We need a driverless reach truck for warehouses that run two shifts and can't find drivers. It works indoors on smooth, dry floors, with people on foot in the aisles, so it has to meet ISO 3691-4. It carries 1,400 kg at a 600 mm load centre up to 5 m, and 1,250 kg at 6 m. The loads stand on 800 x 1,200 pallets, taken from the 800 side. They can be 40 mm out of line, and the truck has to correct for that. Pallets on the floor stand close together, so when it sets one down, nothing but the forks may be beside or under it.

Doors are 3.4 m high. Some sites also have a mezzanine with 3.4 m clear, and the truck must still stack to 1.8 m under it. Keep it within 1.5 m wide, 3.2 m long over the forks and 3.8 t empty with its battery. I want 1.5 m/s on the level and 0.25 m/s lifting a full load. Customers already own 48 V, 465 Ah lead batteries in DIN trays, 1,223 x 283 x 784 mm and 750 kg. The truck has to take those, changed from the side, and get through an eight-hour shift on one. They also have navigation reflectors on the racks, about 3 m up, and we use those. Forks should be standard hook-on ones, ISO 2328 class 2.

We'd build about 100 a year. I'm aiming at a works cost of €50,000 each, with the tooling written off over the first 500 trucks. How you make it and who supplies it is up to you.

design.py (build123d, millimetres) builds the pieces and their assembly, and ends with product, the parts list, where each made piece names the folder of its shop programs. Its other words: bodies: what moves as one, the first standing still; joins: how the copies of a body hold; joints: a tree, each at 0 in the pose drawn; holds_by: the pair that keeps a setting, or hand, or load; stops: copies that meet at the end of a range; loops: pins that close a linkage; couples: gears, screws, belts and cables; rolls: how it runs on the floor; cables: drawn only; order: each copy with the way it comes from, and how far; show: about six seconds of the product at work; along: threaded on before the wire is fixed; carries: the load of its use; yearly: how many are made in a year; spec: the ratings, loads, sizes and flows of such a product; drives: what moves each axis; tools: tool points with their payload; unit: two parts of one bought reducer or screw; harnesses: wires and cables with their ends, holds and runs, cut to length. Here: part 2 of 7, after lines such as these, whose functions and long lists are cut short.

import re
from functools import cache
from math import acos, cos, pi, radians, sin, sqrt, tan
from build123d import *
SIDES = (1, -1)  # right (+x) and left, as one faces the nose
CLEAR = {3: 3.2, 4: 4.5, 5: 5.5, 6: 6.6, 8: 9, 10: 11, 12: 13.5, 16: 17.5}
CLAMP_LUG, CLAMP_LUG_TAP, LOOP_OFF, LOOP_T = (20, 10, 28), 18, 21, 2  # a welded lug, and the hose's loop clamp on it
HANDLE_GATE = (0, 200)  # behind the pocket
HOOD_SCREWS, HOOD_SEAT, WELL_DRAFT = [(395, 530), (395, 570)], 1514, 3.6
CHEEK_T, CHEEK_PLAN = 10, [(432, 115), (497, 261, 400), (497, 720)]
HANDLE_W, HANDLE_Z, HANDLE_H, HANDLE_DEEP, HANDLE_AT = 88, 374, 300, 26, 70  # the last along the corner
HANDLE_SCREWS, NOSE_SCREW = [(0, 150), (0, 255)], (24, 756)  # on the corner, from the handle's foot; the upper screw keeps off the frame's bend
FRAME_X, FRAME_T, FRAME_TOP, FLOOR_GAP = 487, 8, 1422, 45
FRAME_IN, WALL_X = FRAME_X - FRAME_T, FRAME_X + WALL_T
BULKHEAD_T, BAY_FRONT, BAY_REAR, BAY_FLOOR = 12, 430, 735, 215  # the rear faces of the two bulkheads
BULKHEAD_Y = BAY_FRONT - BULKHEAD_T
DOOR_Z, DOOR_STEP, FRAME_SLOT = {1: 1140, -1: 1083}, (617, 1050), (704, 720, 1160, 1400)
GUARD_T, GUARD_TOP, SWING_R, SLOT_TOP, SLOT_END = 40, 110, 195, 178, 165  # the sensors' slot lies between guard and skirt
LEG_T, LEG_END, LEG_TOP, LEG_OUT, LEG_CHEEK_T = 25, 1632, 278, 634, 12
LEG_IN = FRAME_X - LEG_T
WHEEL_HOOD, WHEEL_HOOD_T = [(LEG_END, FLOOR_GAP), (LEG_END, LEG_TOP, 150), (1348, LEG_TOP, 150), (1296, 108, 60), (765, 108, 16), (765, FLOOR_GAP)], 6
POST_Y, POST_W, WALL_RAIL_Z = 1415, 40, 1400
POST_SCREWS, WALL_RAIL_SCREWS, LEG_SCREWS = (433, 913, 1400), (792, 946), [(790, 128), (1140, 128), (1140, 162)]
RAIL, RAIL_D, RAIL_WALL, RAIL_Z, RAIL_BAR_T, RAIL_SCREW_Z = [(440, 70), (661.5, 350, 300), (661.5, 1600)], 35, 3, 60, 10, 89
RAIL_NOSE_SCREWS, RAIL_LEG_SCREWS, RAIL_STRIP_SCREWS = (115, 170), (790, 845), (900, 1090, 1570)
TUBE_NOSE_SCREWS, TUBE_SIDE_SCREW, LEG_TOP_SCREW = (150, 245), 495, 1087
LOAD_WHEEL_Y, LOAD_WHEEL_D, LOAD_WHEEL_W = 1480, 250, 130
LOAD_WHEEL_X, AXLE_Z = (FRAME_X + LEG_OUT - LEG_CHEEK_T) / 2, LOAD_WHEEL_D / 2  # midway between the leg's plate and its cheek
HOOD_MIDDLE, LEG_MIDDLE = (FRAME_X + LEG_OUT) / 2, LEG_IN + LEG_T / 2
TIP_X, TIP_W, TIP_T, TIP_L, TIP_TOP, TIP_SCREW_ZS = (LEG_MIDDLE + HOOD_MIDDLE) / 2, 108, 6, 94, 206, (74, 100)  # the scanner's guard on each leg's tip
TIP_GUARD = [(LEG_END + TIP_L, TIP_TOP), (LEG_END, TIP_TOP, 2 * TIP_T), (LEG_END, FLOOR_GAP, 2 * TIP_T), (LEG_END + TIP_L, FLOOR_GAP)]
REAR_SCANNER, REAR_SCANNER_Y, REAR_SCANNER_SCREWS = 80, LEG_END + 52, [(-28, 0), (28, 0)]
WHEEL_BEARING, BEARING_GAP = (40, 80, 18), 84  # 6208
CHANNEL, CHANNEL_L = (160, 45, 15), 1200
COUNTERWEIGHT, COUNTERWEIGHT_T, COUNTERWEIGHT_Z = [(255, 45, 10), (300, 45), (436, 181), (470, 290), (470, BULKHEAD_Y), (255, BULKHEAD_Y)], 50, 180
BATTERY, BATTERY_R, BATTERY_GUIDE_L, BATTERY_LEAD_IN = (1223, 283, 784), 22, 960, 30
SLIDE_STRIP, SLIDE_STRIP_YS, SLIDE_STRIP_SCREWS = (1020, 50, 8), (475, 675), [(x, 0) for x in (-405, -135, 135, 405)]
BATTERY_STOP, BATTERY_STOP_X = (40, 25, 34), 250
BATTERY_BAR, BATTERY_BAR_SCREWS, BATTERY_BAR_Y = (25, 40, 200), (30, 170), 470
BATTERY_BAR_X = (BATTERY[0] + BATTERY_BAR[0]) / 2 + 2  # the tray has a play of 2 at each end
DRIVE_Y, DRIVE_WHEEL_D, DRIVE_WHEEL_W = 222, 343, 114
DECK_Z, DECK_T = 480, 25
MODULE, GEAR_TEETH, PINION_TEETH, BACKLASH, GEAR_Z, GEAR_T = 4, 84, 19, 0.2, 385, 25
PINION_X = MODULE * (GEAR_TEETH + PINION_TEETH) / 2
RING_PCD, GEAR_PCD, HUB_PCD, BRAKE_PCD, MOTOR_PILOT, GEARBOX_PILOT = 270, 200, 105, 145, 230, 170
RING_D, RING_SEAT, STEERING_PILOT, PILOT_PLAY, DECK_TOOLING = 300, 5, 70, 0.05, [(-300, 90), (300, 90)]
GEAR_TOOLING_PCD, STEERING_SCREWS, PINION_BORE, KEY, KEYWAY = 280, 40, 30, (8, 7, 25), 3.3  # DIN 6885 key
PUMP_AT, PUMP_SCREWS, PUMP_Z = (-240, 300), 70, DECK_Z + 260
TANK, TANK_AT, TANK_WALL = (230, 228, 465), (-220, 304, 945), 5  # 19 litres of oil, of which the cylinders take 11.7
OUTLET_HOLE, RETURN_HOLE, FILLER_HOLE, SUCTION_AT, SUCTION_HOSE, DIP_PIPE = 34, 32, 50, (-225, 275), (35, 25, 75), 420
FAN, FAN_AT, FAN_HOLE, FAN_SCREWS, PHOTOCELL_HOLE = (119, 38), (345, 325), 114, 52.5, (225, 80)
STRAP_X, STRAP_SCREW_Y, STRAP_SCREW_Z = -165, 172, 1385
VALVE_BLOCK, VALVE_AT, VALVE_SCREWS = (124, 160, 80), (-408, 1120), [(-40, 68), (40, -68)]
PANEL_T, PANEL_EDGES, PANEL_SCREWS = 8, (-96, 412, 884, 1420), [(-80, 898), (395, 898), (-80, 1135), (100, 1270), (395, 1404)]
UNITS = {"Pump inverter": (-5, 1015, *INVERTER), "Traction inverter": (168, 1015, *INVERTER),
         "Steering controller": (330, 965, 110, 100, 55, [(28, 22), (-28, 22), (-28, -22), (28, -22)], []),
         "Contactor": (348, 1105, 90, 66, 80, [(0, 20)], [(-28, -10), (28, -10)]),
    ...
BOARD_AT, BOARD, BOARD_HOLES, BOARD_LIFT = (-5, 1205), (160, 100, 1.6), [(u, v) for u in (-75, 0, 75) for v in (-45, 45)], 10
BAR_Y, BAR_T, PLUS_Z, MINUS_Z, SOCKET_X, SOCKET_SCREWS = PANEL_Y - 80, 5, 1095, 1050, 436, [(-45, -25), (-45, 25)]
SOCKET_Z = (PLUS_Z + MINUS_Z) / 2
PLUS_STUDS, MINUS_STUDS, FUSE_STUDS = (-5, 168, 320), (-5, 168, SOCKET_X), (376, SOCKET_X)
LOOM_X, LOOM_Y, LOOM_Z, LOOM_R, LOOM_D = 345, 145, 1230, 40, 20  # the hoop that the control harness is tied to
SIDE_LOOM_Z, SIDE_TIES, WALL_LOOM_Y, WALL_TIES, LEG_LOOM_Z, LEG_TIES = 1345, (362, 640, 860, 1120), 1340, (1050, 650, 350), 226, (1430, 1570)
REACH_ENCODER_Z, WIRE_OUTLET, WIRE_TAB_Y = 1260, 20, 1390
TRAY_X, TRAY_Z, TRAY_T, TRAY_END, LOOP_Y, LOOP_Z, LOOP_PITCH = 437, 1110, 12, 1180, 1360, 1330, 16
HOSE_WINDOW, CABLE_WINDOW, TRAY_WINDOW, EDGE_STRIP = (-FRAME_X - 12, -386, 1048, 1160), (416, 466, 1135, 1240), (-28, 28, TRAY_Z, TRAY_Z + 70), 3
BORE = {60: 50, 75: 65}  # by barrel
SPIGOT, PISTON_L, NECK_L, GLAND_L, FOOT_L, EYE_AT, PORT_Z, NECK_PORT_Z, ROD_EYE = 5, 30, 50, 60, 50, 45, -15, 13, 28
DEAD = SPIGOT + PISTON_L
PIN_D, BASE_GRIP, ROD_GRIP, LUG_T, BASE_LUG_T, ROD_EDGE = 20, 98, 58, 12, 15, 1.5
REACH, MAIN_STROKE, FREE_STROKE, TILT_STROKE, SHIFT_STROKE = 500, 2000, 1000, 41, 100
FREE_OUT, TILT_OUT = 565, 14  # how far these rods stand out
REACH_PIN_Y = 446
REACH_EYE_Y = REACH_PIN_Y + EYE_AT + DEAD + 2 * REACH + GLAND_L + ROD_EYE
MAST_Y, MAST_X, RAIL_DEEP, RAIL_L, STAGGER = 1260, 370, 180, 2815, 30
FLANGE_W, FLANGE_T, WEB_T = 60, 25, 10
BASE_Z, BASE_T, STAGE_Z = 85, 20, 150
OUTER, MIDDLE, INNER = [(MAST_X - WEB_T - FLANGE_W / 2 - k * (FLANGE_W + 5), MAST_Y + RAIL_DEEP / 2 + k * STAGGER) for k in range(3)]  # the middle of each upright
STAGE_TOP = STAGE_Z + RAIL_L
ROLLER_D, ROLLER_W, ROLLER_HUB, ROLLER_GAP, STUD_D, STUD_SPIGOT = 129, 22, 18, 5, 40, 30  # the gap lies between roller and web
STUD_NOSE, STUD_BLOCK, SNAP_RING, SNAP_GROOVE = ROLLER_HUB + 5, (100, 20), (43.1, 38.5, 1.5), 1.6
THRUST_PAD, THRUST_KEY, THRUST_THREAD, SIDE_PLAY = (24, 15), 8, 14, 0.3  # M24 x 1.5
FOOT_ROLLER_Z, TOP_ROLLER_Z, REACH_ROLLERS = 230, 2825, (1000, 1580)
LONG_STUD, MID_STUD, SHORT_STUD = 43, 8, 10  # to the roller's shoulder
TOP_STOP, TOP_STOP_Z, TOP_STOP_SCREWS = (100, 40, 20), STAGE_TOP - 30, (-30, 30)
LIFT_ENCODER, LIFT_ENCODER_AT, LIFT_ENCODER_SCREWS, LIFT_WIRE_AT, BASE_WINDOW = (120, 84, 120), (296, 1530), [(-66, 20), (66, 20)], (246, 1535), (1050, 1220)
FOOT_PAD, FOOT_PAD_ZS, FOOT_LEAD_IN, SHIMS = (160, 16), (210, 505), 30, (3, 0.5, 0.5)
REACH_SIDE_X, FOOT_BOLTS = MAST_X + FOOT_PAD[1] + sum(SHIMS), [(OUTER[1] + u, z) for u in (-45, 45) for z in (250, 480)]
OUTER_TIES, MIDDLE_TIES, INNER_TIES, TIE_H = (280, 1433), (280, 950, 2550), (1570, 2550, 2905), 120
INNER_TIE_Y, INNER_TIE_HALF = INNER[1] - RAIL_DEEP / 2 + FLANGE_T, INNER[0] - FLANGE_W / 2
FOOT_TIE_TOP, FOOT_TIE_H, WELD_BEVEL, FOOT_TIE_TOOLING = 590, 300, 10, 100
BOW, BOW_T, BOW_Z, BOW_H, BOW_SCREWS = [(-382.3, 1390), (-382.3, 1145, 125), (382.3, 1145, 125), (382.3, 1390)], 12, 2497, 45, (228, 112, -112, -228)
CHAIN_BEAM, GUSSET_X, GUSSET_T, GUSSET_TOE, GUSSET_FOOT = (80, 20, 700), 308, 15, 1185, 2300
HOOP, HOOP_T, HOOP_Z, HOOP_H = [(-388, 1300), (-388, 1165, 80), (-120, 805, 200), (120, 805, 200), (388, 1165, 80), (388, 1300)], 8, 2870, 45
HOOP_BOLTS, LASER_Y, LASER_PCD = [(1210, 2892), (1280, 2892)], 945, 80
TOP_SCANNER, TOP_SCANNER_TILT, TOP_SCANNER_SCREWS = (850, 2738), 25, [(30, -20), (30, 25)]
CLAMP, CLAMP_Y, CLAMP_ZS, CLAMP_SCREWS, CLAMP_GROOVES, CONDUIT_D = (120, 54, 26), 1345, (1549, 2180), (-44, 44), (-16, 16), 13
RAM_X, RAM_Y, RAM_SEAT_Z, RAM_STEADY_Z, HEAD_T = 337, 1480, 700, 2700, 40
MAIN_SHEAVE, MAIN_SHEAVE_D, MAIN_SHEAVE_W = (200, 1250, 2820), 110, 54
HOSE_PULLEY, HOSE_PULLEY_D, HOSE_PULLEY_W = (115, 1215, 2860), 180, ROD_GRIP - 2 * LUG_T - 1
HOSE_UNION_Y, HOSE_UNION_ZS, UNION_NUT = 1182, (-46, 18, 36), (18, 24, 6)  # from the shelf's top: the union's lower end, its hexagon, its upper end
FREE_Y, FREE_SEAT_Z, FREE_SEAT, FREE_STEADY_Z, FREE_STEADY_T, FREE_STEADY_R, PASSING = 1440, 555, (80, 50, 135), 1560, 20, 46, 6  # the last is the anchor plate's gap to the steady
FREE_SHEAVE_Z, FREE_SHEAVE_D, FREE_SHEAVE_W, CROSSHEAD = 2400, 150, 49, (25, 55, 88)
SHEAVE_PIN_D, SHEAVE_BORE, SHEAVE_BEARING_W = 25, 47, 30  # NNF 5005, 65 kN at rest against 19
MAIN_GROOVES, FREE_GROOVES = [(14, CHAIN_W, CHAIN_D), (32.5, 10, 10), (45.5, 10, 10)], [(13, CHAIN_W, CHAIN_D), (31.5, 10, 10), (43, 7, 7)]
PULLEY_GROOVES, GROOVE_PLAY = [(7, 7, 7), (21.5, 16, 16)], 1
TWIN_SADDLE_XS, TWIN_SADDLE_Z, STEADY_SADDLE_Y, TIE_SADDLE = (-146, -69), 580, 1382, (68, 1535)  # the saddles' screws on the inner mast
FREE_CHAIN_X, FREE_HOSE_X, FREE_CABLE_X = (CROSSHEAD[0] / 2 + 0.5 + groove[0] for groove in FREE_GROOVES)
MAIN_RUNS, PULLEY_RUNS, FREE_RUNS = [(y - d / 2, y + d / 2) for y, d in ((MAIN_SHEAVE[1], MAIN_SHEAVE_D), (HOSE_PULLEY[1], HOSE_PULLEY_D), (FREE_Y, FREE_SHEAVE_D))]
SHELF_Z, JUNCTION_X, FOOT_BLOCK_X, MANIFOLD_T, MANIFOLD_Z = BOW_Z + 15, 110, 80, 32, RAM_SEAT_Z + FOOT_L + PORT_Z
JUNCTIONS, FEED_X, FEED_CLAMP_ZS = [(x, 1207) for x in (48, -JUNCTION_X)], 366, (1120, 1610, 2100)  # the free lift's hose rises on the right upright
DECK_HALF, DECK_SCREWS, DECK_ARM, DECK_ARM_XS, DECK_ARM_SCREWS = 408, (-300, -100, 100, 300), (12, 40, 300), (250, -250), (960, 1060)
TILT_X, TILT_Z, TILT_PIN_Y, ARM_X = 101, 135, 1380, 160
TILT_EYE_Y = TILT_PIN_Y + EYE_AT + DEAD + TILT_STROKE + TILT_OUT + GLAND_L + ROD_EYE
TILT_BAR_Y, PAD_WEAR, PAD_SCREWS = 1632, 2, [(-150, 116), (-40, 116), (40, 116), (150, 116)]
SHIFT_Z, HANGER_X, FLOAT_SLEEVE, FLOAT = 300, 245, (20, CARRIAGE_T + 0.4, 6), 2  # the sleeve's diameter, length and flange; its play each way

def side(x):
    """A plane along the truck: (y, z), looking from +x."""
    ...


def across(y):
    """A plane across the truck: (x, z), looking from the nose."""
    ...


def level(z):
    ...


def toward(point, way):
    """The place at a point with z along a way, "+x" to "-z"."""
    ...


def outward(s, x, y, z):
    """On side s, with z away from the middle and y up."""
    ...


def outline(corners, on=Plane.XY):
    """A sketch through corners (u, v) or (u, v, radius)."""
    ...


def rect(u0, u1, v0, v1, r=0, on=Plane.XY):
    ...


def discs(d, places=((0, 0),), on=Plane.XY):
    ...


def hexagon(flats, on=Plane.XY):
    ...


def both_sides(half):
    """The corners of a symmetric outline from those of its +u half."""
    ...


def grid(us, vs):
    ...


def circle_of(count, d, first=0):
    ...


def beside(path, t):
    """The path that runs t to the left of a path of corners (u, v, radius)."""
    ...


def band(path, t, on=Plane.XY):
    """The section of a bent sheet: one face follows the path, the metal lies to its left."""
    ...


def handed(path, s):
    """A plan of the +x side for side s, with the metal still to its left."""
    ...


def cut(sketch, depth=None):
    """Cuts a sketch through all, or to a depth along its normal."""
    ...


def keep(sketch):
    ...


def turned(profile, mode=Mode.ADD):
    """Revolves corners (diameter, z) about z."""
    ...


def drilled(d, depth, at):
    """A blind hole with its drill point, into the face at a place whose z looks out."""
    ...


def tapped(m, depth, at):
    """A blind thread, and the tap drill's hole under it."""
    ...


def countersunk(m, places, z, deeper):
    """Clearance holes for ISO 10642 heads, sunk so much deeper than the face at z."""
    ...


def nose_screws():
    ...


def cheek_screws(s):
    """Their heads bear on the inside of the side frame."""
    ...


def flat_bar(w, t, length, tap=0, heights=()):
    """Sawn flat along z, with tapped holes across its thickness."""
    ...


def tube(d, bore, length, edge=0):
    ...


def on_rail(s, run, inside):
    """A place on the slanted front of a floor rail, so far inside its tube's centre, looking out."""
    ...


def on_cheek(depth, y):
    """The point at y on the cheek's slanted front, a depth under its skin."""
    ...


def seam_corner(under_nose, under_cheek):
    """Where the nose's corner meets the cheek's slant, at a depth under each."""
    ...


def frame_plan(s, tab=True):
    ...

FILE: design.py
def side_frame(s):
    lintel = [(BAY_FRONT, DOOR_Z[s])] if s > 0 else [(DOOR_STEP[0], DOOR_Z[s]), DOOR_STEP, (BAY_FRONT, DOOR_STEP[1])]
    with BuildPart() as p:
        extrude(band(frame_plan(s, False), FRAME_T, level(GUARD_TOP)), FRAME_TOP - GUARD_TOP)
        extrude(band(frame_plan(s), FRAME_T, level(HANDLE_Z + NOSE_SCREW[1])), 25, both=True)
        cut(outline([(BAY_FRONT, 0), (BAY_REAR + 1, 0), (BAY_REAR + 1, DOOR_Z[s]), *lintel], side(0)))
        cut(rect(*FRAME_SLOT, 7, side(0)))
        if s > 0:
            slant = Plane((*on_cheek(0, SLOT_END), 0), z_dir=-cheek_screws(s)[0].z_axis.direction, x_dir=(0, 0, 1))
            cut(rect(0, SLOT_TOP, 0, 80, 12, slant), -2 * (CHEEK_T + FRAME_T))
        cut(discs(6, on=Plane(nose_screws()[s < 0])), -20)
        for at in cheek_screws(s):
            cut(discs(CLEAR[4], on=Plane(at)), -FRAME_T)
    return p.part


def make_right_side_frame():
    return side_frame(1)


def make_left_side_frame():
    return side_frame(-1)


def loom_notches():
    for s in SIDES:
        cut(rect(s * FRAME_IN - 45, s * FRAME_IN + 45, SIDE_LOOM_Z - 25, SIDE_LOOM_Z + 25, 12))


def window(opening, wall=0):
    """A window in a bulkhead, with a wall round it for its edge strip."""
    u0, u1, v0, v1 = opening
    return rect(u0 - wall, u1 + wall, v0 - wall, v1 + wall, 12 + wall)


def edge_strip(opening):
    """It lines a window, and ends short of the side frame where the window is open to it."""
    with BuildPart() as p:
        extrude(window(opening, EDGE_STRIP), BULKHEAD_T)
        cut(window(opening))
        keep(rect(0.5 - FRAME_IN, FRAME_IN, 0, FRAME_TOP))
    return p.part


def make_front_bulkhead():
    with BuildPart() as p:
        extrude(rect(-FRAME_IN, FRAME_IN, FLOOR_GAP, FRAME_TOP), BULKHEAD_T)
        cut(discs(63, [(0, AXLE_Z)]))  # the reach cylinder's base
        cut(rect(-400, -250, 125, 200, 20))  # its hoses
        cut(window(HOSE_WINDOW, EDGE_STRIP))  # the mast's hoses, and a spanner on their fittings
        cut(window(CABLE_WINDOW, EDGE_STRIP))  # the mast's cables
        cut(rect(STRAP_X - 24, STRAP_X + 24, TANK_AT[2] + TANK[2] - 3, FRAME_TOP + 20, 6))  # the tank's strap
        loom_notches()
        cut(rect(SOCKET_X - 19, SOCKET_X + 19, SOCKET_Z - 41, SOCKET_Z + 41, 4))
        cut(discs(8, [*PANEL_SCREWS, *[(VALVE_AT[0] + u, VALVE_AT[1] + v) for u, v in VALVE_SCREWS]]))
        cut(discs(6, [(STRAP_X, STRAP_SCREW_Z), *[(SOCKET_X + u, SOCKET_Z + v) for u, v in SOCKET_SCREWS]]))
    return p.part


def make_rear_bulkhead():
    with BuildPart() as p:
        extrude(outline(both_sides([(FRAME_X, BAY_FLOOR), (FRAME_X, DOOR_Z[-1]), (FRAME_IN, DOOR_Z[-1]), (FRAME_IN, FRAME_TOP)])), BULKHEAD_T)
        for s in SIDES:
            cut(Pos(s * TRAY_X, 0, 0) * window(TRAY_WINDOW, EDGE_STRIP))
        loom_notches()
        cut(discs(5, grid([TRAY_X], (REACH_ENCODER_Z - 38, REACH_ENCODER_Z + 38))))
    return p.part


def make_counterweight():
    """Four plates, 100 kg, across from the pump and the tank."""
    with BuildPart() as p:
        extrude(outline(COUNTERWEIGHT), COUNTERWEIGHT_T)
    return p.part


def make_belly_plate():  # welded to the channels from below
    with BuildPart() as p:
        extrude(rect(CHANNEL[1] - LEG_IN, LEG_IN - CHANNEL[1], BAY_FRONT, 1130), 15)
    return p.part


def make_battery_deck():
    with BuildPart() as p:
        extrude(rect(-BATTERY_BAR_X - 16, BATTERY_BAR_X + 16, BAY_FRONT + 12, BAY_REAR, 10), 10)
        extrude(rect(-FRAME_X, FRAME_X, BAY_FRONT, BAY_REAR), 10)
        for y in SLIDE_STRIP_YS:
            cut(discs(6, SLIDE_STRIP_SCREWS, Plane((0, y, 0))))
        cut(discs(10, battery_bar_screws()))
    return p.part


def make_slide_strip():  # the battery is drawn in and out on two of them
    length, w, t = SLIDE_STRIP
    with BuildPart() as p:
        extrude(rect(-length / 2, length / 2, -w / 2, w / 2, 10), t)
        countersunk(6, SLIDE_STRIP_SCREWS, t, PAD_WEAR)
    return p.part


def make_battery_stop():  # two of them keep the tray down
    return flat_bar(*BATTERY_STOP)


def make_battery_bar():  # one lies across each end of the tray, and comes off for a change
    return flat_bar(*BATTERY_BAR, CLEAR[10], BATTERY_BAR_SCREWS)


def battery_bar_screws():
    return grid((BATTERY_BAR_X, -BATTERY_BAR_X), [BATTERY_BAR_Y + v for v in BATTERY_BAR_SCREWS])


def make_battery_guide():
    """Its ends are sawn to a lead-in."""
    ramp = 8 / tan(radians(BATTERY_LEAD_IN))
    with BuildPart() as p:
        extrude(outline([(-4, -ramp / 2), (4, ramp / 2), (4, BATTERY_GUIDE_L - ramp / 2), (-4, BATTERY_GUIDE_L + ramp / 2)], side(0)), 20, both=True)
    return p.part


def make_drive_deck(seated=True):
    """The seat of the slewing ring and the pilots of both motors are milled in one set-up."""
    x, y = seam_corner(HANDLE_DEEP + 0.5, CHEEK_T + FRAME_T)
    with BuildPart() as p:
        extrude(outline(both_sides([(x - y + 38, 38), (x, y), beside(CHEEK_PLAN, CHEEK_T + FRAME_T)[1], (FRAME_IN, BULKHEAD_Y)])), DECK_T)
        axis = Plane((0, DRIVE_Y, 0))
        cut(discs(MOTOR_PILOT, on=axis))
        cut(discs(CLEAR[12], circle_of(8, RING_PCD, 22.5), axis))
        countersunk(12, [(u, DRIVE_Y + v) for u, v in circle_of(4, RING_PCD, 45)], DECK_T, 0.5)
        cut(discs(STEERING_PILOT, [(PINION_X, 0)], axis))
        cut(discs(8, square((PINION_X, DRIVE_Y), STEERING_SCREWS)))
        cut(discs(10, square(PUMP_AT, PUMP_SCREWS)))
        cut(discs(FAN_HOLE, [FAN_AT]))
        for u, v in square(FAN_AT, FAN_SCREWS):
            tapped(4, 10, Pos(u, v, DECK_T))
        cut(rect(-450, -370, 290, 390, 25))  # hoses
        cut(discs(40, [(-372, 205), PHOTOCELL_HOLE]))
        cut(discs(CLEAR[6], DECK_TOOLING))  # they hold it on the mill
        if seated:
            cut(discs(RING_D, on=axis), RING_SEAT)
    return p.part


def square(centre, half):
    return grid((centre[0] - half, centre[0] + half), (centre[1] - half, centre[1] + half))


def make_leg_plate():
    with BuildPart() as p:
        extrude(outline([(BAY_FRONT, FLOOR_GAP), *WHEEL_HOOD[:2], (1345, LEG_TOP, 30), (1320, BAY_FLOOR - 10, 30), (BAY_FRONT, BAY_FLOOR - 10)]), LEG_T)
        cut(discs(WHEEL_BEARING[0] + 0.3, [(LOAD_WHEEL_Y, AXLE_Z)]))
        cut(discs(8, LEG_SCREWS))
        for z in TIP_SCREW_ZS:
            tapped(8, 16, toward((LEG_END, z, LEG_T / 2), "+x"))
    return p.part


def make_wheel_hood():
    with BuildPart() as p:
        extrude(band(WHEEL_HOOD, WHEEL_HOOD_T), LEG_OUT - FRAME_X)
        cut(discs(8, [(LEG_TOP_SCREW, HOOD_MIDDLE - FRAME_X)], across(0)))
        cut(discs(8, grid(TIP_SCREW_ZS, [HOOD_MIDDLE - FRAME_X]), side(LEG_END)), -WHEEL_HOOD_T)
    return p.part


def make_tip_guard():
    """A rear scanner hangs in it. It ends ahead of a pallet that is set down on the floor."""
    with BuildPart() as p:
        extrude(band(TIP_GUARD, TIP_T), TIP_W / 2, both=True)
        keep(rect(0, LEG_END + TIP_L, -TIP_W / 2, TIP_W / 2, 20, across(0)))
        cut(discs(CLEAR[8], grid(TIP_SCREW_ZS, (LEG_MIDDLE - TIP_X, HOOD_MIDDLE - TIP_X)), side(LEG_END)), TIP_T)
        cut(discs(CLEAR[5], [(REAR_SCANNER_Y + v, u) for u, v in REAR_SCANNER_SCREWS], across(TIP_TOP)), TIP_T)
    return p.part


def make_leg_cheek():
    with BuildPart() as p:
        extrude(outline(beside(WHEEL_HOOD, WHEEL_HOOD_T)), LEG_CHEEK_T)
        cut(discs(WHEEL_BEARING[0] + 0.3, [(LOAD_WHEEL_Y, AXLE_Z)]))
        cut(discs(8, grid(RAIL_LEG_SCREWS + RAIL_STRIP_SCREWS, [RAIL_SCREW_Z])))
    return p.part


def make_reach_channel():
    w, h, wall = CHANNEL
    with BuildPart() as p:
        extrude(outline(both_sides([(w / 2, 0), (w / 2, h), (w / 2 - wall, h), (w / 2 - wall, wall)])), CHANNEL_L)
        with Locations(toward((0, wall, LOAD_WHEEL_Y - BAY_FRONT), "+y")):
            CounterSinkHole(CLEAR[12] / 2, 1.12 * 12, counter_sink_angle=90)
    return p.part


def make_wall_post():
    return flat_bar(POST_W, LEG_T, WALL_RAIL_Z + POST_W / 2 - LEG_TOP, 8, [z - LEG_TOP for z in POST_SCREWS])


def make_wall_rail():
    return flat_bar(POST_W, LEG_T, POST_Y - POST_W / 2 - BAY_REAR, 8, [y - BAY_REAR for y in WALL_RAIL_SCREWS])


def make_chain_tray():  # it ends ahead of a load that is reached in
    return flat_bar(2 * (LEG_IN - TRAY_X), TRAY_T, TRAY_END - BAY_REAR)


def make_clamp_lug():
    return flat_bar(*CLAMP_LUG, 6, [CLAMP_LUG_TAP])


def lug(back, r, t):
    """A clevis lug with its pin a length from the face that it is welded to."""
    with BuildPart() as p:
        extrude(outline([(-back, -r - 3), (r, -r, r - 2), (r, r, r - 2), (-back, r + 3)]), t)
        cut(discs(PIN_D))
    return p.part


def make_reach_base_lug():
    return lug(REACH_PIN_Y - BAY_FRONT, 21, BASE_LUG_T)


def make_reach_rod_lug():
    return lug(AXLE_Z - BASE_Z, 21, LUG_T)


def make_tilt_rod_lug():
    return lug(TILT_BAR_Y - TILT_EYE_Y, 21, LUG_T)


def make_handle_bracket():
    with BuildPart() as p:
        extrude(outline(both_sides([(25, DECK_Z - HANDLE_Z), (25, HANDLE_H - 25, 8)])), 8)
        cut(discs(6, HANDLE_SCREWS))
        cut(discs(16, [HANDLE_GATE]))  # room for the stub of the handle's gate
    return p.part


HOOD_BRACKET = [(FRAME_IN, FRAME_TOP - 40), (FRAME_IN, HOOD_SEAT, 14), (HOOD_SCREWS[0][0] - 14, HOOD_SEAT)]


def make_hood_bracket():
    half = (HOOD_SCREWS[1][1] - HOOD_SCREWS[0][1]) / 2
    with BuildPart() as p:
        extrude(band(HOOD_BRACKET, 6), half + 12, both=True)
        cut(discs(5, grid([HOOD_SCREWS[0][0]], (-half, half)), across(0)))
    return p.part


def make_tank_shelf():
    with BuildPart() as p:
        extrude(outline([(TANK_AT[0] + u * TANK[0] / 2, y, *r) for u, y, *r in ((-1, STRAP_SCREW_Y - 14, 15), (1, STRAP_SCREW_Y - 14, 15), (1, BULKHEAD_Y), (-1, BULKHEAD_Y))]), 8)
        cut(discs(60, [SUCTION_AT]))
        cut(discs(6, [(STRAP_X, STRAP_SCREW_Y)]))
    return p.part


def make_tank_stop():
    return flat_bar(6, 50, 100)


def bent_rod(points, radius, d, bore=0):
    with BuildPart() as p:
        with BuildLine() as path:
            FilletPolyline(*points, radius=radius)
        with BuildSketch(Plane(points[0], z_dir=Vector(points[1]) - Vector(points[0]))):
            Circle(d / 2)
            if bore:
                Circle(bore / 2, mode=Mode.SUBTRACT)
        sweep(path=path.line)
    return p.part


LOOM_ROD = [(-LOOM_X, 0), (-LOOM_X, LOOM_Z - DECK_Z), (LOOM_X, LOOM_Z - DECK_Z), (LOOM_X, 0)]


def make_loom_rod():
    return bent_rod(LOOM_ROD, LOOM_R, LOOM_D, LOOM_D - 2 * RAIL_WALL)


def tube_screws():
    return [*(tuple(on_rail(1, run, 0).position)[:2] for run in TUBE_NOSE_SCREWS), (RAIL[2][0], TUBE_SIDE_SCREW)]


def make_rail_tube():
    with BuildPart() as p:
        add(bent_rod([c[:2] for c in RAIL], RAIL[1][2], RAIL_D, RAIL_D - 2 * RAIL_WALL))
        cut(discs(6, tube_screws()))
    return p.part


def rail_plan(s):
    return handed(beside(RAIL, RAIL_D / 2), s)


def rail_bar(s):
    with BuildPart() as p:
        extrude(band(rail_plan(s), RAIL_BAR_T, level(50)), 52)
        cut(discs(CLEAR[8], grid(RAIL_LEG_SCREWS + RAIL_STRIP_SCREWS, [RAIL_SCREW_Z]), side(0)))
        for run in RAIL_NOSE_SCREWS:
            cut(discs(CLEAR[8], on=Plane(on_rail(s, run, 0))), -40)
    return p.part


def make_right_rail_bar():
    return rail_bar(1)


def make_left_rail_bar():
    return rail_bar(-1)


def make_rail_strip():
    with BuildPart() as p:
        extrude(rect(RAIL_STRIP_SCREWS[0] - 30, RAIL[2][1], RAIL_SCREW_Z - 14, RAIL_SCREW_Z + 16, 3), 3)
        cut(discs(CLEAR[8], grid(RAIL_STRIP_SCREWS, [RAIL_SCREW_Z])))
    return p.part


# ================================================================ wheels and steering
def make_load_axle():
    with BuildPart() as p:
        extrude(discs(WHEEL_BEARING[0] - 0.04), LEG_OUT - LEG_IN)
        chamfer(p.edges().filter_by(GeomType.CIRCLE), 1)
        tapped(12, 24, toward((0, 0, 0), "-z"))
    return p.part


def make_wheel_spacer():
    return tube(50, 42, LOAD_WHEEL_X - BEARING_GAP / 2 - WHEEL_BEARING[2] - FRAME_X - 0.2)


def make_bearing_spacer():
    return tube(50, WHEEL_BEARING[0] + 0.5, BEARING_GAP, 1)  # the axle centres it


def involute_wheel(teeth):
    pitch = MODULE * teeth / 2
    base, root, tip = pitch * cos(radians(20)), pitch - 1.25 * MODULE, pitch + MODULE
    start = max(base, root)

    def flank(r, k, hand):
        roll = acos(base / max(r, start))
        angle = 2 * pi * k / teeth + hand * ((pi * MODULE / 2 - BACKLASH) / (2 * pitch) + tan(radians(20)) - radians(20) - tan(roll) + roll + 0.3 / root * (r < start))
        return r * cos(angle), r * sin(angle)

    edges = []
    for k in range(teeth):
        for hand in SIDES:
            edges.append(Edge.make_spline([Vector(flank(start + (tip - start) * (i / 4) ** 1.5, k, hand)) for i in range(5)]))
            if start > root:
                edges.append(Edge.make_line(flank(root, k, hand), flank(start, k, hand)))
        edges += [Edge.make_line(flank(tip, k, -1), flank(tip, k, 1)), Edge.make_line(flank(root, k, 1), flank(root, k + 1, -1))]
    return Face(Wire.combine(edges, tol=1e-5)[0])


def make_steering_gear():
    with BuildPart() as p:
        extrude(involute_wheel(GEAR_TEETH), GEAR_T, dir=(0, 0, 1))
        cut(discs(GEARBOX_PILOT))
        cut(discs(CLEAR[6], circle_of(4, GEAR_TOOLING_PCD)))  # they hold it on the mill
        cut(discs(CLEAR[12], circle_of(8, GEAR_PCD)))
    return p.part


def make_steering_pinion():
    with BuildPart() as p:
        extrude(involute_wheel(PINION_TEETH), GEAR_T + 4, dir=(0, 0, 1))
        cut(discs(PINION_BORE))
        cut(rect(0, PINION_BORE / 2 + KEYWAY, -KEY[0] / 2, KEY[0] / 2))  # DIN 6885 keyway
    return p.part


# ================================================================ tank and electrical panel
def tank_body(wall):
    with BuildPart() as p:
        with Locations((0, 0, TANK[2] / 2)):
            Box(*(size - 2 * wall for size in TANK))
        fillet(p.edges(), 30 - wall)
    return p.part


def tank_ports():
    """Outlet, return and filler; the strainer goes in through the filler, which stands over the outlet."""
    x, y = SUCTION_AT[0] - TANK_AT[0], SUCTION_AT[1] - TANK_AT[1]
    return [toward((x, y, 0), "-z"), Pos(-25, 62, TANK[2]), Pos(x, y, TANK[2])]


def make_tank():
    with BuildPart() as p:
        add(tank_body(0))
        add(tank_body(TANK_WALL), mode=Mode.SUBTRACT)
        for at, d in zip(tank_ports(), (OUTLET_HOLE, RETURN_HOLE, FILLER_HOLE)):
            cut(discs(d, on=Plane(at)), -2 * TANK_WALL)
    return p.part


TANK_STRAP = [(STRAP_SCREW_Y - 12, TANK_AT[2]), (TANK_AT[1] - TANK[1] / 2, TANK_AT[2], 4), (TANK_AT[1] - TANK[1] / 2, TANK_AT[2] + TANK[2], 30),
              (BAY_FRONT, TANK_AT[2] + TANK[2], 2), (BAY_FRONT, STRAP_SCREW_Z - 12)]


def make_tank_strap():
    with BuildPart() as p:
        extrude(band(TANK_STRAP, 2), 15, both=True)
        cut(discs(CLEAR[6], [(STRAP_SCREW_Y, 0)], across(0)))
        cut(discs(CLEAR[6], [(STRAP_SCREW_Z, 0)], side(BAY_FRONT)), 2)
    return p.part


def unit_screws(name):
    w, h = UNITS[name][2:4]
    return grid((-w / 2 - 7, w / 2 + 7), (20 - h / 2, h / 2 - 20) if h > 150 else [0])


def panel_taps():
    return [(UNITS[name][0] + u, UNITS[name][1] + v) for name in UNITS for u, v in unit_screws(name)]


def make_electrical_panel():
    with BuildPart() as p:
        extrude(rect(*PANEL_EDGES, 8), PANEL_T)
        cut(discs(CLEAR[8], PANEL_SCREWS))
        cut(discs(5, panel_taps()))
        cut(discs(3, BOARD_HOLES, Plane((*BOARD_AT, 0))))
    return p.part


def bus_bar(studs, t=BAR_T):
    with BuildPart() as p:
        extrude(rect(studs[0] - 14, studs[-1] + 14, -12.5, 12.5, 4), t)
        cut(discs(CLEAR[8], grid(studs, [0])))
    return p.part


def make_plus_bar():
    return bus_bar(PLUS_STUDS)


def make_minus_bar():
    return bus_bar(MINUS_STUDS)


def make_valve_board():
    w, h, t = BOARD
    with BuildPart() as p:
        extrude(rect(-w / 2, w / 2, -h / 2, h / 2), t)
        cut(discs(CLEAR[3], BOARD_HOLES))
    return p.part


# ================================================================ cylinders: z from the barrel's closed end
def port(d, z):
    return toward((0, d / 2, z), "+y")


def cylinder_base(d, length, eye):
    spigot = BORE[d] - 0.4
    with BuildPart() as p:
        turned([(0, -length), (d - 2, -length), (d, 1 - length), (d, -3), (d - 6, 0), (spigot, 0), (spigot, SPIGOT - 1), (spigot - 2, SPIGOT), (0, SPIGOT)])
        tapped(14, 12, port(d, PORT_Z))
        drilled(8, d / 2, port(d, PORT_Z))
        drilled(10, SPIGOT - PORT_Z + 2, Pos(0, 0, SPIGOT))
        if eye:
            cut(discs(PIN_D, [(0, -EYE_AT)], side(0)))
        else:
            tapped(12, 18, toward((0, 0, -length), "-z"))
    return p.part


def make_eye_base():
    return cylinder_base(60, EYE_AT + 20, True)


def make_foot_base():
    return cylinder_base(60, FOOT_L, False)


def make_free_lift_base():
    return cylinder_base(75, FOOT_L, False)


def make_reach_barrel():
    return tube(60, BORE[60], DEAD + REACH)


def make_ram_barrel():
    return tube(60, BORE[60], DEAD + MAIN_STROKE)


def make_free_lift_barrel():
    return tube(75, BORE[75], DEAD + FREE_STROKE)


def make_tilt_barrel():
    return tube(60, BORE[60], DEAD + TILT_STROKE)


def make_shift_barrel():
    return tube(60, BORE[60], DEAD + SHIFT_STROKE)


def neck(d):
    """It is welded to the barrel on a stepped mandrel that fits both bores. It has the gland's thread, M d x 2, and the seat of its O-ring;
    the piston seal passes the port free, in a relief, and meets its lead-in of 20 degrees beyond it."""
    with BuildPart() as p:
        turned([(d + 1, -SPIGOT), (d + 8, -SPIGOT), (d + 10, 1 - SPIGOT), (d + 10, NECK_L - 0.5), (d + 9, NECK_L), (d + 2, NECK_L), (d + 1, NECK_L - 1), (d + 1, 45), (d, 45),
                (d, 26), (d + 0.6, 26), (d + 0.6, 22), (BORE[d] + 3, 22), (BORE[d] + 3, 5), (BORE[d], 1), (BORE[d], 0), (d + 1, 0)])
        cut(discs(14, on=Plane(port(d + 10, NECK_PORT_Z))), -15)
    return p.part


def make_neck():
    return neck(60)


def make_free_lift_neck():
    return neck(75)


def gland(d, rod, seal):
    """Its nose stops the piston short of the port; grooves for the O-ring and the rod seal, a seat for the wiper, two holes for a pin spanner."""
    nose, bore = BORE[d] - 3, rod + 0.1
    with BuildPart() as p:
        turned([(bore + 1, 0), (nose - 1, 0), (nose, 0.5), (nose, 27), (d - 3, 27), (d, 28.5), (d, NECK_L - 4), (d - 4, NECK_L - 4), (d - 4, NECK_L), (d + 10, NECK_L), (d + 10, GLAND_L - 1), (d + 8, GLAND_L),
                (rod + 8, GLAND_L), (rod + 8, GLAND_L - 6), (bore, GLAND_L - 6), (bore, 41), (seal, 41), (seal, 34), (bore, 34), (bore, 0.5)])
        for s in SIDES:
            drilled(5, 5, Pos(0, s * d / 2, GLAND_L))
    return p.part

def make_gland():
    return gland(60, 32, 38)


def make_ram_gland():
    return gland(60, 40, 48)


def make_free_lift_gland():
    return gland(75, 55, 63)


def piston(barrel):
    """An O-ring in its face seals the screw's hole against the rod."""
    d = BORE[barrel] - 0.3
    with BuildPart() as p:
        turned([(20, 0), (d - 2, 0), (d, 1), (d, 11), (d - 7.7, 11), (d - 7.7, 19), (d, 19), (d, PISTON_L - 1), (d - 2, PISTON_L),
                (18.2, PISTON_L), (18.2, PISTON_L - 1.5), (12.2, PISTON_L - 1.5), (12.2, 13), (20, 13)])
    return p.part


def make_piston():
    return piston(60)


def make_free_lift_piston():
    return piston(75)


def rod(d, length, eye=False):
    with BuildPart() as p:
        extrude(discs(d), length + 20 * eye)
        chamfer(p.edges().filter_by(GeomType.CIRCLE), ROD_EDGE)
        tapped(12, 22, toward((0, 0, 0), "-z"))
        if eye:
            cut(discs(PIN_D, [(0, length)], side(0)))
        else:
            tapped(12, 24, Pos(0, 0, length))
    return p.part


def make_reach_rod():
    return rod(32, REACH + GLAND_L + ROD_EYE, True)


def make_tilt_rod():
    return rod(32, TILT_STROKE + GLAND_L + ROD_EYE, True)


def make_shift_rod():
    return rod(32, HANGER_X + ARM_X - FOOT_L - DEAD - SHIFT_STROKE / 2)


def make_ram_rod():
    return rod(40, STAGE_TOP - RAM_SEAT_Z - FOOT_L - DEAD)


def make_free_lift_rod():
    return rod(55, FREE_SHEAVE_Z - CROSSHEAD[2] - FREE_SEAT_Z - FOOT_L - DEAD - FREE_OUT)


CLIPS = {20: (15, 29, 1.5), 25: (19, 37, 1.75)}  # DIN 6799 by pin: groove, outside, thickness


def pin(d, grip, play=0.04):
    """Headed at z = 0, with a groove for its clip just past the grip."""
    groove, _, t = CLIPS[d]
    shank, seat = d - play, grip + 0.4
    with BuildPart() as p:
        turned([(0, -4), (d + 6, -4), (d + 7, -3.5), (d + 7, 0), (shank, 0), (shank, seat), (groove, seat), (groove, seat + t + 0.1), (shank, seat + t + 0.1), (shank, seat + 4), (shank - 2, seat + 5), (0, seat + 5)])
    return p.part


def make_base_pin():
    return pin(PIN_D, BASE_GRIP, 0.25)


def make_rod_pin():
    return pin(PIN_D, ROD_GRIP, 0.25)


MAIN_GRIP, FREE_GRIP = MAIN_SHEAVE_W + 1 + 2 * LUG_T, CROSSHEAD[0] + 2 * FREE_SHEAVE_W + 2


def make_main_sheave_pin():
    return pin(SHEAVE_PIN_D, MAIN_GRIP)


def make_free_sheave_pin():
    return pin(SHEAVE_PIN_D, FREE_GRIP)


# ================================================================ reach carriage
def buffers():
    return [(s * MIDDLE[0], MIDDLE[1] + (RAIL_DEEP - FLANGE_T) / 2) for s in SIDES]


def make_reach_base():
    with BuildPart() as p:
        extrude(rect(-REACH_SIDE_X - 20, REACH_SIDE_X + 20, REACH_ROLLERS[0] - 45, REACH_EYE_Y + 26, 15), BASE_T)
        cut(rect(-300, 300, *BASE_WINDOW, 40))
        cut(discs(10, buffers()))
        cut(discs(5, LIFT_ENCODER_SCREWS, Plane((*LIFT_ENCODER_AT, 0))))
    return p.part


def make_reach_side():
    front, rear = REACH_ROLLERS[0] - 35, REACH_ROLLERS[1] + 55
    with BuildPart() as p:
        extrude(outline([(front, BASE_Z), (rear, BASE_Z), (rear, 170, 30), (1445, 510, 30), (1255, 510, 20), (1255, 160, 15), (front, 160, 20)]), 20)
        cut(discs(STUD_SPIGOT + 0.3, grid(REACH_ROLLERS, [AXLE_Z])))
        cut(discs(CLEAR[16], FOOT_BOLTS))
    return p.part


def stud(seat, to_grind=0):
    """A roller's stud: a spigot for the plate, a body, and the ground journal with a groove for a snap ring SW 40. The thrust pad is screwed into its end."""
    journal, groove, tip = STUD_D + 0.03 + to_grind, seat + ROLLER_HUB, seat + STUD_NOSE
    with BuildPart() as p:
        turned([(0, -8), (STUD_SPIGOT - 2, -8), (STUD_SPIGOT, -7), (STUD_SPIGOT, 0), (48, 0), (48, seat), (journal, seat), (journal, groove), (SNAP_RING[1], groove),
                (SNAP_RING[1], groove + SNAP_GROOVE), (journal, groove + SNAP_GROOVE), (journal, tip - 0.5), (STUD_D - 1, tip), (0, tip)])
        tapped(THRUST_PAD[0], THRUST_THREAD, Pos(0, 0, tip))
        cut(discs(CLEAR[10]))  # for the pad's key
    return p.part


def make_thrust_pad():
    """It guides sideways, on the greased web. A key through the stud sets it 2.5 in or out, and thread locker keeps it."""
    d, length = THRUST_PAD
    with BuildPart() as p:
        extrude(discs(d), length)
        chamfer(p.edges().filter_by(GeomType.CIRCLE), 1)
        cut(hexagon(THRUST_KEY))
    return p.part


def make_long_stud():
    return stud(LONG_STUD)


def make_mid_stud():
    return stud(MID_STUD)


def make_short_stud():
    return stud(SHORT_STUD)


# ================================================================ mast; the rolled rail sections are welded up from flats
# Each upright is welded over 130 spacers with fillets of 6, and straightened; a roller leaves a corner of 8.5 free. The tracks are greased, not painted.
def make_rail_flange():
    return flat_bar(FLANGE_W, FLANGE_T, RAIL_L)


def make_middle_flange():
    with BuildPart() as p:
        add(make_rail_flange())
        tapped(16, 28, Pos(0, 0, RAIL_L))
    return p.part


def flanges(stage):
    return [(s * stage[0], stage[1] + k * (RAIL_DEEP - FLANGE_T) / 2) for s in SIDES for k in (-1, 1)]


def outer_web_taps():
    return grid([CLAMP_Y + u for u in CLAMP_SCREWS], (*CLAMP_ZS, MANIFOLD_Z))


def make_outer_web():
    with BuildPart() as p:
        extrude(rect(MAST_Y, MAST_Y + RAIL_DEEP, BASE_Z, BASE_Z + RAIL_L), WEB_T)
        cut(discs(STUD_SPIGOT + 0.3, [(MIDDLE[1], TOP_ROLLER_Z)]))
        cut(discs(6, outer_web_taps()))
        cut(discs(20, FOOT_BOLTS))  # room for the bolts' tips
    return p.part


def stage_web(stage, studs):
    half = RAIL_DEEP / 2 - FLANGE_T
    with BuildPart() as p:
        extrude(rect(stage[1] - half, stage[1] + half, STAGE_Z, STAGE_TOP), WEB_T)
        cut(discs(STUD_SPIGOT + 0.3, studs))
    return p.part


def make_middle_web():
    return stage_web(MIDDLE, [(OUTER[1], FOOT_ROLLER_Z), (INNER[1], TOP_ROLLER_Z)])


def make_inner_web():
    with BuildPart() as p:
        add(stage_web(INNER, [(MIDDLE[1], FOOT_ROLLER_Z + 60)]))
        cut(discs(10, [(INNER[1] + u, TOP_STOP_Z) for u in TOP_STOP_SCREWS]))
    return p.part


def make_stud_block():
    """It is welded to the web and to both flanges, and leads a stud's moment into them."""
    half, (h, t) = RAIL_DEEP / 2 - FLANGE_T, STUD_BLOCK
    with BuildPart() as p:
        extrude(rect(STAGGER - half, STAGGER + half, -h / 2, h / 2), t)
        cut(discs(STUD_SPIGOT + 0.3))
    return p.part


def make_top_stop():
    """It closes the inner upright over the carriage's upper roller."""
    w, h, t = TOP_STOP
    with BuildPart() as p:
        extrude(rect(-w / 2, w / 2, -h / 2, h / 2, 4), t)
        cut(discs(CLEAR[10], grid(TOP_STOP_SCREWS, [0])))
    return p.part


def make_foot_pad():
    """Its lower end is sawn to a lead-in for the reach carriage's sides."""
    (w, t), (low, top) = FOOT_PAD, FOOT_PAD_ZS
    ramp = t / tan(radians(FOOT_LEAD_IN))
    with BuildPart() as p:
        extrude(outline([(-t / 2, low - ramp / 2), (t / 2, low + ramp / 2), (t / 2, top), (-t / 2, top)], side(0)), w / 2, both=True)
        cut(discs(16, [(y - OUTER[1], z) for y, z in FOOT_BOLTS], across(0)))
    return p.part


def shim(t):
    """The mast goes in with a gap of 4 a side, 1 to 7 as welded. Shims fill it before the bolts are tightened."""
    half = FOOT_PAD[0] / 2 - 5
    with BuildPart() as p:
        extrude(rect(OUTER[1] - half, OUTER[1] + half, FOOT_PAD_ZS[0] + 15, FOOT_PAD_ZS[1], 10), t)
        cut(discs(CLEAR[16], FOOT_BOLTS))
    return p.part


def make_foot_shim():
    return shim(SHIMS[0])


def make_thin_shim():
    return shim(SHIMS[1])


def tie(half, t, screws=()):
    with BuildPart() as p:
        extrude(rect(-half, half, -TIE_H / 2, TIE_H / 2), t)
        for x in screws:
            tapped(6, 12, toward((x, TIE_H / 2, t / 2), "+y"))
    return p.part


def make_outer_tie():
    return tie(MAST_X - 20, 20)


def make_deck_tie():
    return tie(MAST_X - 20, 20, DECK_SCREWS)


def make_middle_tie():
    return tie(MIDDLE[0] + 15, 20)


def make_inner_tie():
    with BuildPart() as p:
        add(tie(INNER_TIE_HALF, FLANGE_T))
        tapped(6, 12, toward((TIE_SADDLE[0], TIE_SADDLE[1] - INNER_TIES[0], 0), "-z"))  # the cable's saddle, on the lowest of the three
    return p.part


def make_foot_tie(bevelled=True):
    """It takes the free lift's 33 kN and 3.1 kN m. Both ends are bevelled for K welds right through, which bear 30 MPa of shear;
    their beads are ground flush for the carriage's rollers and the hoses."""
    with BuildPart() as p:
        extrude(rect(-INNER_TIE_HALF, INNER_TIE_HALF, -FOOT_TIE_H / 2, FOOT_TIE_H / 2), FLANGE_T)
        if bevelled:
            chamfer(p.edges().filter_by(Axis.Y), WELD_BEVEL)
        for u in (-40, 40):
            tapped(6, 12, toward((FOOT_BLOCK_X + u, FOOT_TIE_H / 2, FLANGE_T / 2), "+y"))
        for x in TWIN_SADDLE_XS:
            tapped(6, 12, Pos(x, TWIN_SADDLE_Z - FOOT_TIE_TOP + FOOT_TIE_H / 2, FLANGE_T))
        cut(discs(CLEAR[6], square((0, 0), FOOT_TIE_TOOLING)))  # they hold it on the mill
    return p.part


def make_mast_bow():
    with BuildPart() as p:
        extrude(band(BOW, BOW_T), BOW_H)
        cut(discs(6, grid(BOW_SCREWS, [BOW_H - 15]), across(0)))
    return p.part


def make_bow_shelf():
    with BuildPart() as p:
        extrude(outline(beside(BOW, BOW_T)), SHELF_Z - BOW_Z)
        keep(rect(-MAST_X, MAST_X, 0, MAST_Y - CHAIN_BEAM[1]))
        cut(discs(CLEAR[12], [(s * MAIN_SHEAVE[0], MAIN_RUNS[0]) for s in SIDES]))
        cut(discs(6, [(x + u, y) for x, y in JUNCTIONS for u in (-40, 40)]))
        cut(discs(UNION_NUT[0] + 1, [(HOSE_PULLEY[0], HOSE_UNION_Y)]))  # the bulkhead union of the free lift's hose
    return p.part


def make_chain_beam():
    """It spans the uprights behind the bow. The shelf meets its middle with a fillet of 8 above and below; the main chains' 19 kN give 50 MPa at the seams."""
    return flat_bar(*CHAIN_BEAM)


def make_bow_gusset():
    front, under = MAST_Y - CHAIN_BEAM[1], BOW_Z + BOW_H - CHAIN_BEAM[0]
    with BuildPart() as p:
        extrude(outline([(MAST_Y, GUSSET_FOOT), (MAST_Y, under), (front, under), (front, BOW_Z), (GUSSET_TOE, BOW_Z), (GUSSET_TOE, BOW_Z - 12), (MAST_Y - 10, GUSSET_FOOT)]), GUSSET_T)
        cut(discs(20, [(MAST_Y, under), (front, BOW_Z)]))  # the beam's seams run through
    return p.part


def make_hoop_lug():
    with BuildPart() as p:
        extrude(outline([(1193, 2858, 20), (1330, 2858, 10), (1330, 2912, 10), (1225, 2955, 25), (1193, 2930, 15)]), 10)
        cut(discs(8, HOOP_BOLTS))
    return p.part


def make_sensor_hoop():
    with BuildPart() as p:
        extrude(band(HOOP, HOOP_T), HOOP_H)
        cut(discs(CLEAR[8], [(y, z - HOOP_Z) for y, z in HOOP_BOLTS], side(0)))
    return p.part


def make_laser_plate():
    with BuildPart() as p:
        extrude(outline(beside(HOOP, HOOP_T)), 6)
        keep(rect(-MAST_X, MAST_X, 0, LASER_Y + 70))
        cut(discs(CLEAR[6], circle_of(3, LASER_PCD, 90), Plane((0, LASER_Y, 0))))
    return p.part


def top_scanner():
    return Pos(0, *TOP_SCANNER) * Rot(TOP_SCANNER_TILT, 0, 0)


def top_scanner_screws():
    return [tuple((top_scanner() * Pos(0, *at)).position)[1:] for at in TOP_SCANNER_SCREWS]


def make_scanner_cheek():
    (y, z), top = TOP_SCANNER, HOOP_Z + HOOP_H - 6
    with BuildPart() as p:
        extrude(outline([(y - 2, z - 22, 12), (y + 58, z - 22, 12), (y + 125, top), (y + 5, top)]), 4)
        cut(discs(CLEAR[5], top_scanner_screws()))
    return p.part


def seat_block(w, t, length, at, m=12):
    with BuildPart() as p:
        add(flat_bar(w, t, length))
        cut(discs(CLEAR[m], [(0, at)], across(0)))
    return p.part


def make_ram_seat():
    return seat_block(70, 40, 75, RAM_Y - MAST_Y - RAIL_DEEP)


def make_free_lift_seat():
    return seat_block(*FREE_SEAT, FREE_Y - INNER_TIE_Y)


def make_seat_rib():  # it spreads the seat's moment over the foot tie's height
    foot, top, toe = FOOT_TIE_TOP - FOOT_TIE_H + 15, FREE_SEAT_Z - FREE_SEAT[1], FREE_Y - 20
    with BuildPart() as p:
        extrude(outline([(INNER_TIE_Y, foot), (INNER_TIE_Y + 12, foot), (toe, top - 12), (toe, top), (INNER_TIE_Y, top)]), FLANGE_T)
    return p.part


def make_ram_steady():
    with BuildPart() as p:
        extrude(outline(both_sides([(38, MAST_Y + RAIL_DEEP - RAM_Y), (38, 38, 37)])), 6)
        cut(discs(60.5))
    return p.part


def make_free_lift_steady():
    """The tilt cylinders' base pins pass its waist. A saddle on each side of the waist holds a hose under its groove in the free sheave."""
    waist = FREE_SEAT[0] / 2
    with BuildPart() as p:
        extrude(rect(-waist, waist, INNER_TIE_Y - FREE_Y, 0), FREE_STEADY_T)
        extrude(discs(2 * FREE_STEADY_R), FREE_STEADY_T)
        cut(discs(75.5))
        for s in SIDES:
            tapped(6, 12, outward(s, waist, STEADY_SADDLE_Y - FREE_Y, FREE_STEADY_T / 2))
        cut(discs(CLEAR[12], grid((-FREE_CHAIN_X, FREE_CHAIN_X), [-FREE_SHEAVE_D / 2])))
    return p.part


def make_loop_bracket():  # a comb that the rolling loops are tied to
    with BuildPart() as p:
        extrude(rect(MAST_X, TRAY_X + LOOP_PITCH + 5, -45, -15), 6)
        for k in (-1, 0, 1):
            extrude(rect(TRAY_X + k * LOOP_PITCH - 5, TRAY_X + k * LOOP_PITCH + 5, -25, 12, 3), 6)
    return p.part


def make_wire_tab():  # the reach encoder's wire hooks into it
    return seat_block(20, 6, TRAY_X - MAST_X + 8, TRAY_X - MAST_X, 4)


def make_head_plate():
    inside = INNER[0] + FLANGE_W / 2 + 4
    with BuildPart() as p:
        extrude(outline(both_sides([(265, 1195, 40), (MAST_X + 2, 1320, 30), (MAST_X + 2, RAM_Y + 38, 20), (inside, RAM_Y + 38, 10), (inside, 1300, 10)])), HEAD_T)
        cut(discs(CLEAR[16], flanges(MIDDLE)))
        cut(discs(CLEAR[12], grid((-RAM_X, RAM_X), [RAM_Y])))
    return p.part


def make_sheave_cheek():
    with BuildPart() as p:
        extrude(outline(both_sides([(32, -34, 28), (38, STAGE_TOP - MAIN_SHEAVE[2])])), LUG_T)
        cut(discs(SHEAVE_PIN_D))
    return p.part


def make_pulley_cheek():
    top = STAGE_TOP - HOSE_PULLEY[2]
    with BuildPart() as p:
        extrude(outline([(-26, -24, 22), (22, -24, 22), (60, top), (-12, top)]), LUG_T)
        cut(discs(PIN_D))
    return p.part


def sheave(pitch_d, width, grooves, bore, flange=4):
    """Grooves (middle, width and thickness of what runs in it) for leaf chains, hoses and the cable."""
    rim, spans = pitch_d + 2 * flange, [(z - (w + GROOVE_PLAY) / 2, z + (w + GROOVE_PLAY) / 2, pitch_d - t) for z, w, t in grooves]
    corners = [c for low, high, root in spans for c in ((rim, low), (root, low), (root, high), (rim, high))]
    with BuildPart() as p:
        turned([(rim, 0), *corners, (rim, width), *bore])
    return p.part


def bearing_seat(width, depth):
    seat = SHEAVE_BORE - 0.03  # N7
    return [(SHEAVE_BORE - 5, width), (SHEAVE_BORE - 5, depth), (seat, depth), (seat, 0.5), (seat + 1, 0)]


def make_main_sheave():
    """Its bearing lies under the chain, and both hoses run inboard of it."""
    return sheave(MAIN_SHEAVE_D, MAIN_SHEAVE_W, MAIN_GROOVES, bearing_seat(MAIN_SHEAVE_W, SHEAVE_BEARING_W - 1))


def make_free_sheave():
    return sheave(FREE_SHEAVE_D, FREE_SHEAVE_W, FREE_GROOVES, bearing_seat(FREE_SHEAVE_W, SHEAVE_BEARING_W - 1))


def make_hose_pulley():
    """Its rims are as high as the hose, which the head plate, 7 above them, keeps in the groove."""
    bore = PIN_D + 0.15
    return sheave(HOSE_PULLEY_D, HOSE_PULLEY_W, PULLEY_GROOVES, [(bore, HOSE_PULLEY_W), (bore, 0.5), (bore + 1, 0)], PULLEY_GROOVES[1][2] / 2)


def make_main_spacer():
    return tube(33, SHEAVE_PIN_D + 0.5, MAIN_SHEAVE_W + 0.8 - SHEAVE_BEARING_W)


def make_free_spacer():
    return tube(33, SHEAVE_PIN_D + 0.5, FREE_SHEAVE_W + 1 - SHEAVE_BEARING_W)


def make_chain_lug():
    return seat_block(50, 25, 26, INNER_TIE_Y - FLANGE_T - MAIN_RUNS[1])


def make_crosshead():
    t, w, half = CROSSHEAD
    with BuildPart() as p:
        Box(t, w, 2 * half)
        cut(discs(SHEAVE_PIN_D, on=side(0)))
        tapped(12, 24, toward((0, 0, -half), "-z"))
        for s in SIDES:
            tapped(6, 12, Pos(0, 15 * s, half))
    return p.part


SHEAVE_GUARD = [(74, -86), (74, CROSSHEAD[2] + 3, 7), (-CROSSHEAD[0] / 2, CROSSHEAD[2] + 3)]


def make_sheave_guard():
    with BuildPart() as p:
        extrude(band(SHEAVE_GUARD, 3), 86, both=True)
        keep(outline([(-84, -85, 70), (30, -85, 60), (72, -42), (100, -42), (100, 42), (72, 42), (30, 85, 60), (-84, 85, 70)], side(0)))
        cut(rect(-20, CROSSHEAD[0] / 2 + 0.5, -0.25, 50, on=across(0)))  # the two guards lock into each other
        cut(discs(CLEAR[6], [(0, -15)], across(0)))
    return p.part


def make_cable_clamp():
    (w, h, t), r = CLAMP, CONDUIT_D / 2
    with BuildPart() as p:
        extrude(rect(-w / 2, w / 2, -h / 2, h / 2), t)
        for u in CLAMP_GROOVES:
            cut(rect(u - r, u + r, 0, CONDUIT_D, on=across(0)))
        cut(discs(CLEAR[6], grid(CLAMP_SCREWS, [0])))
    return p.part
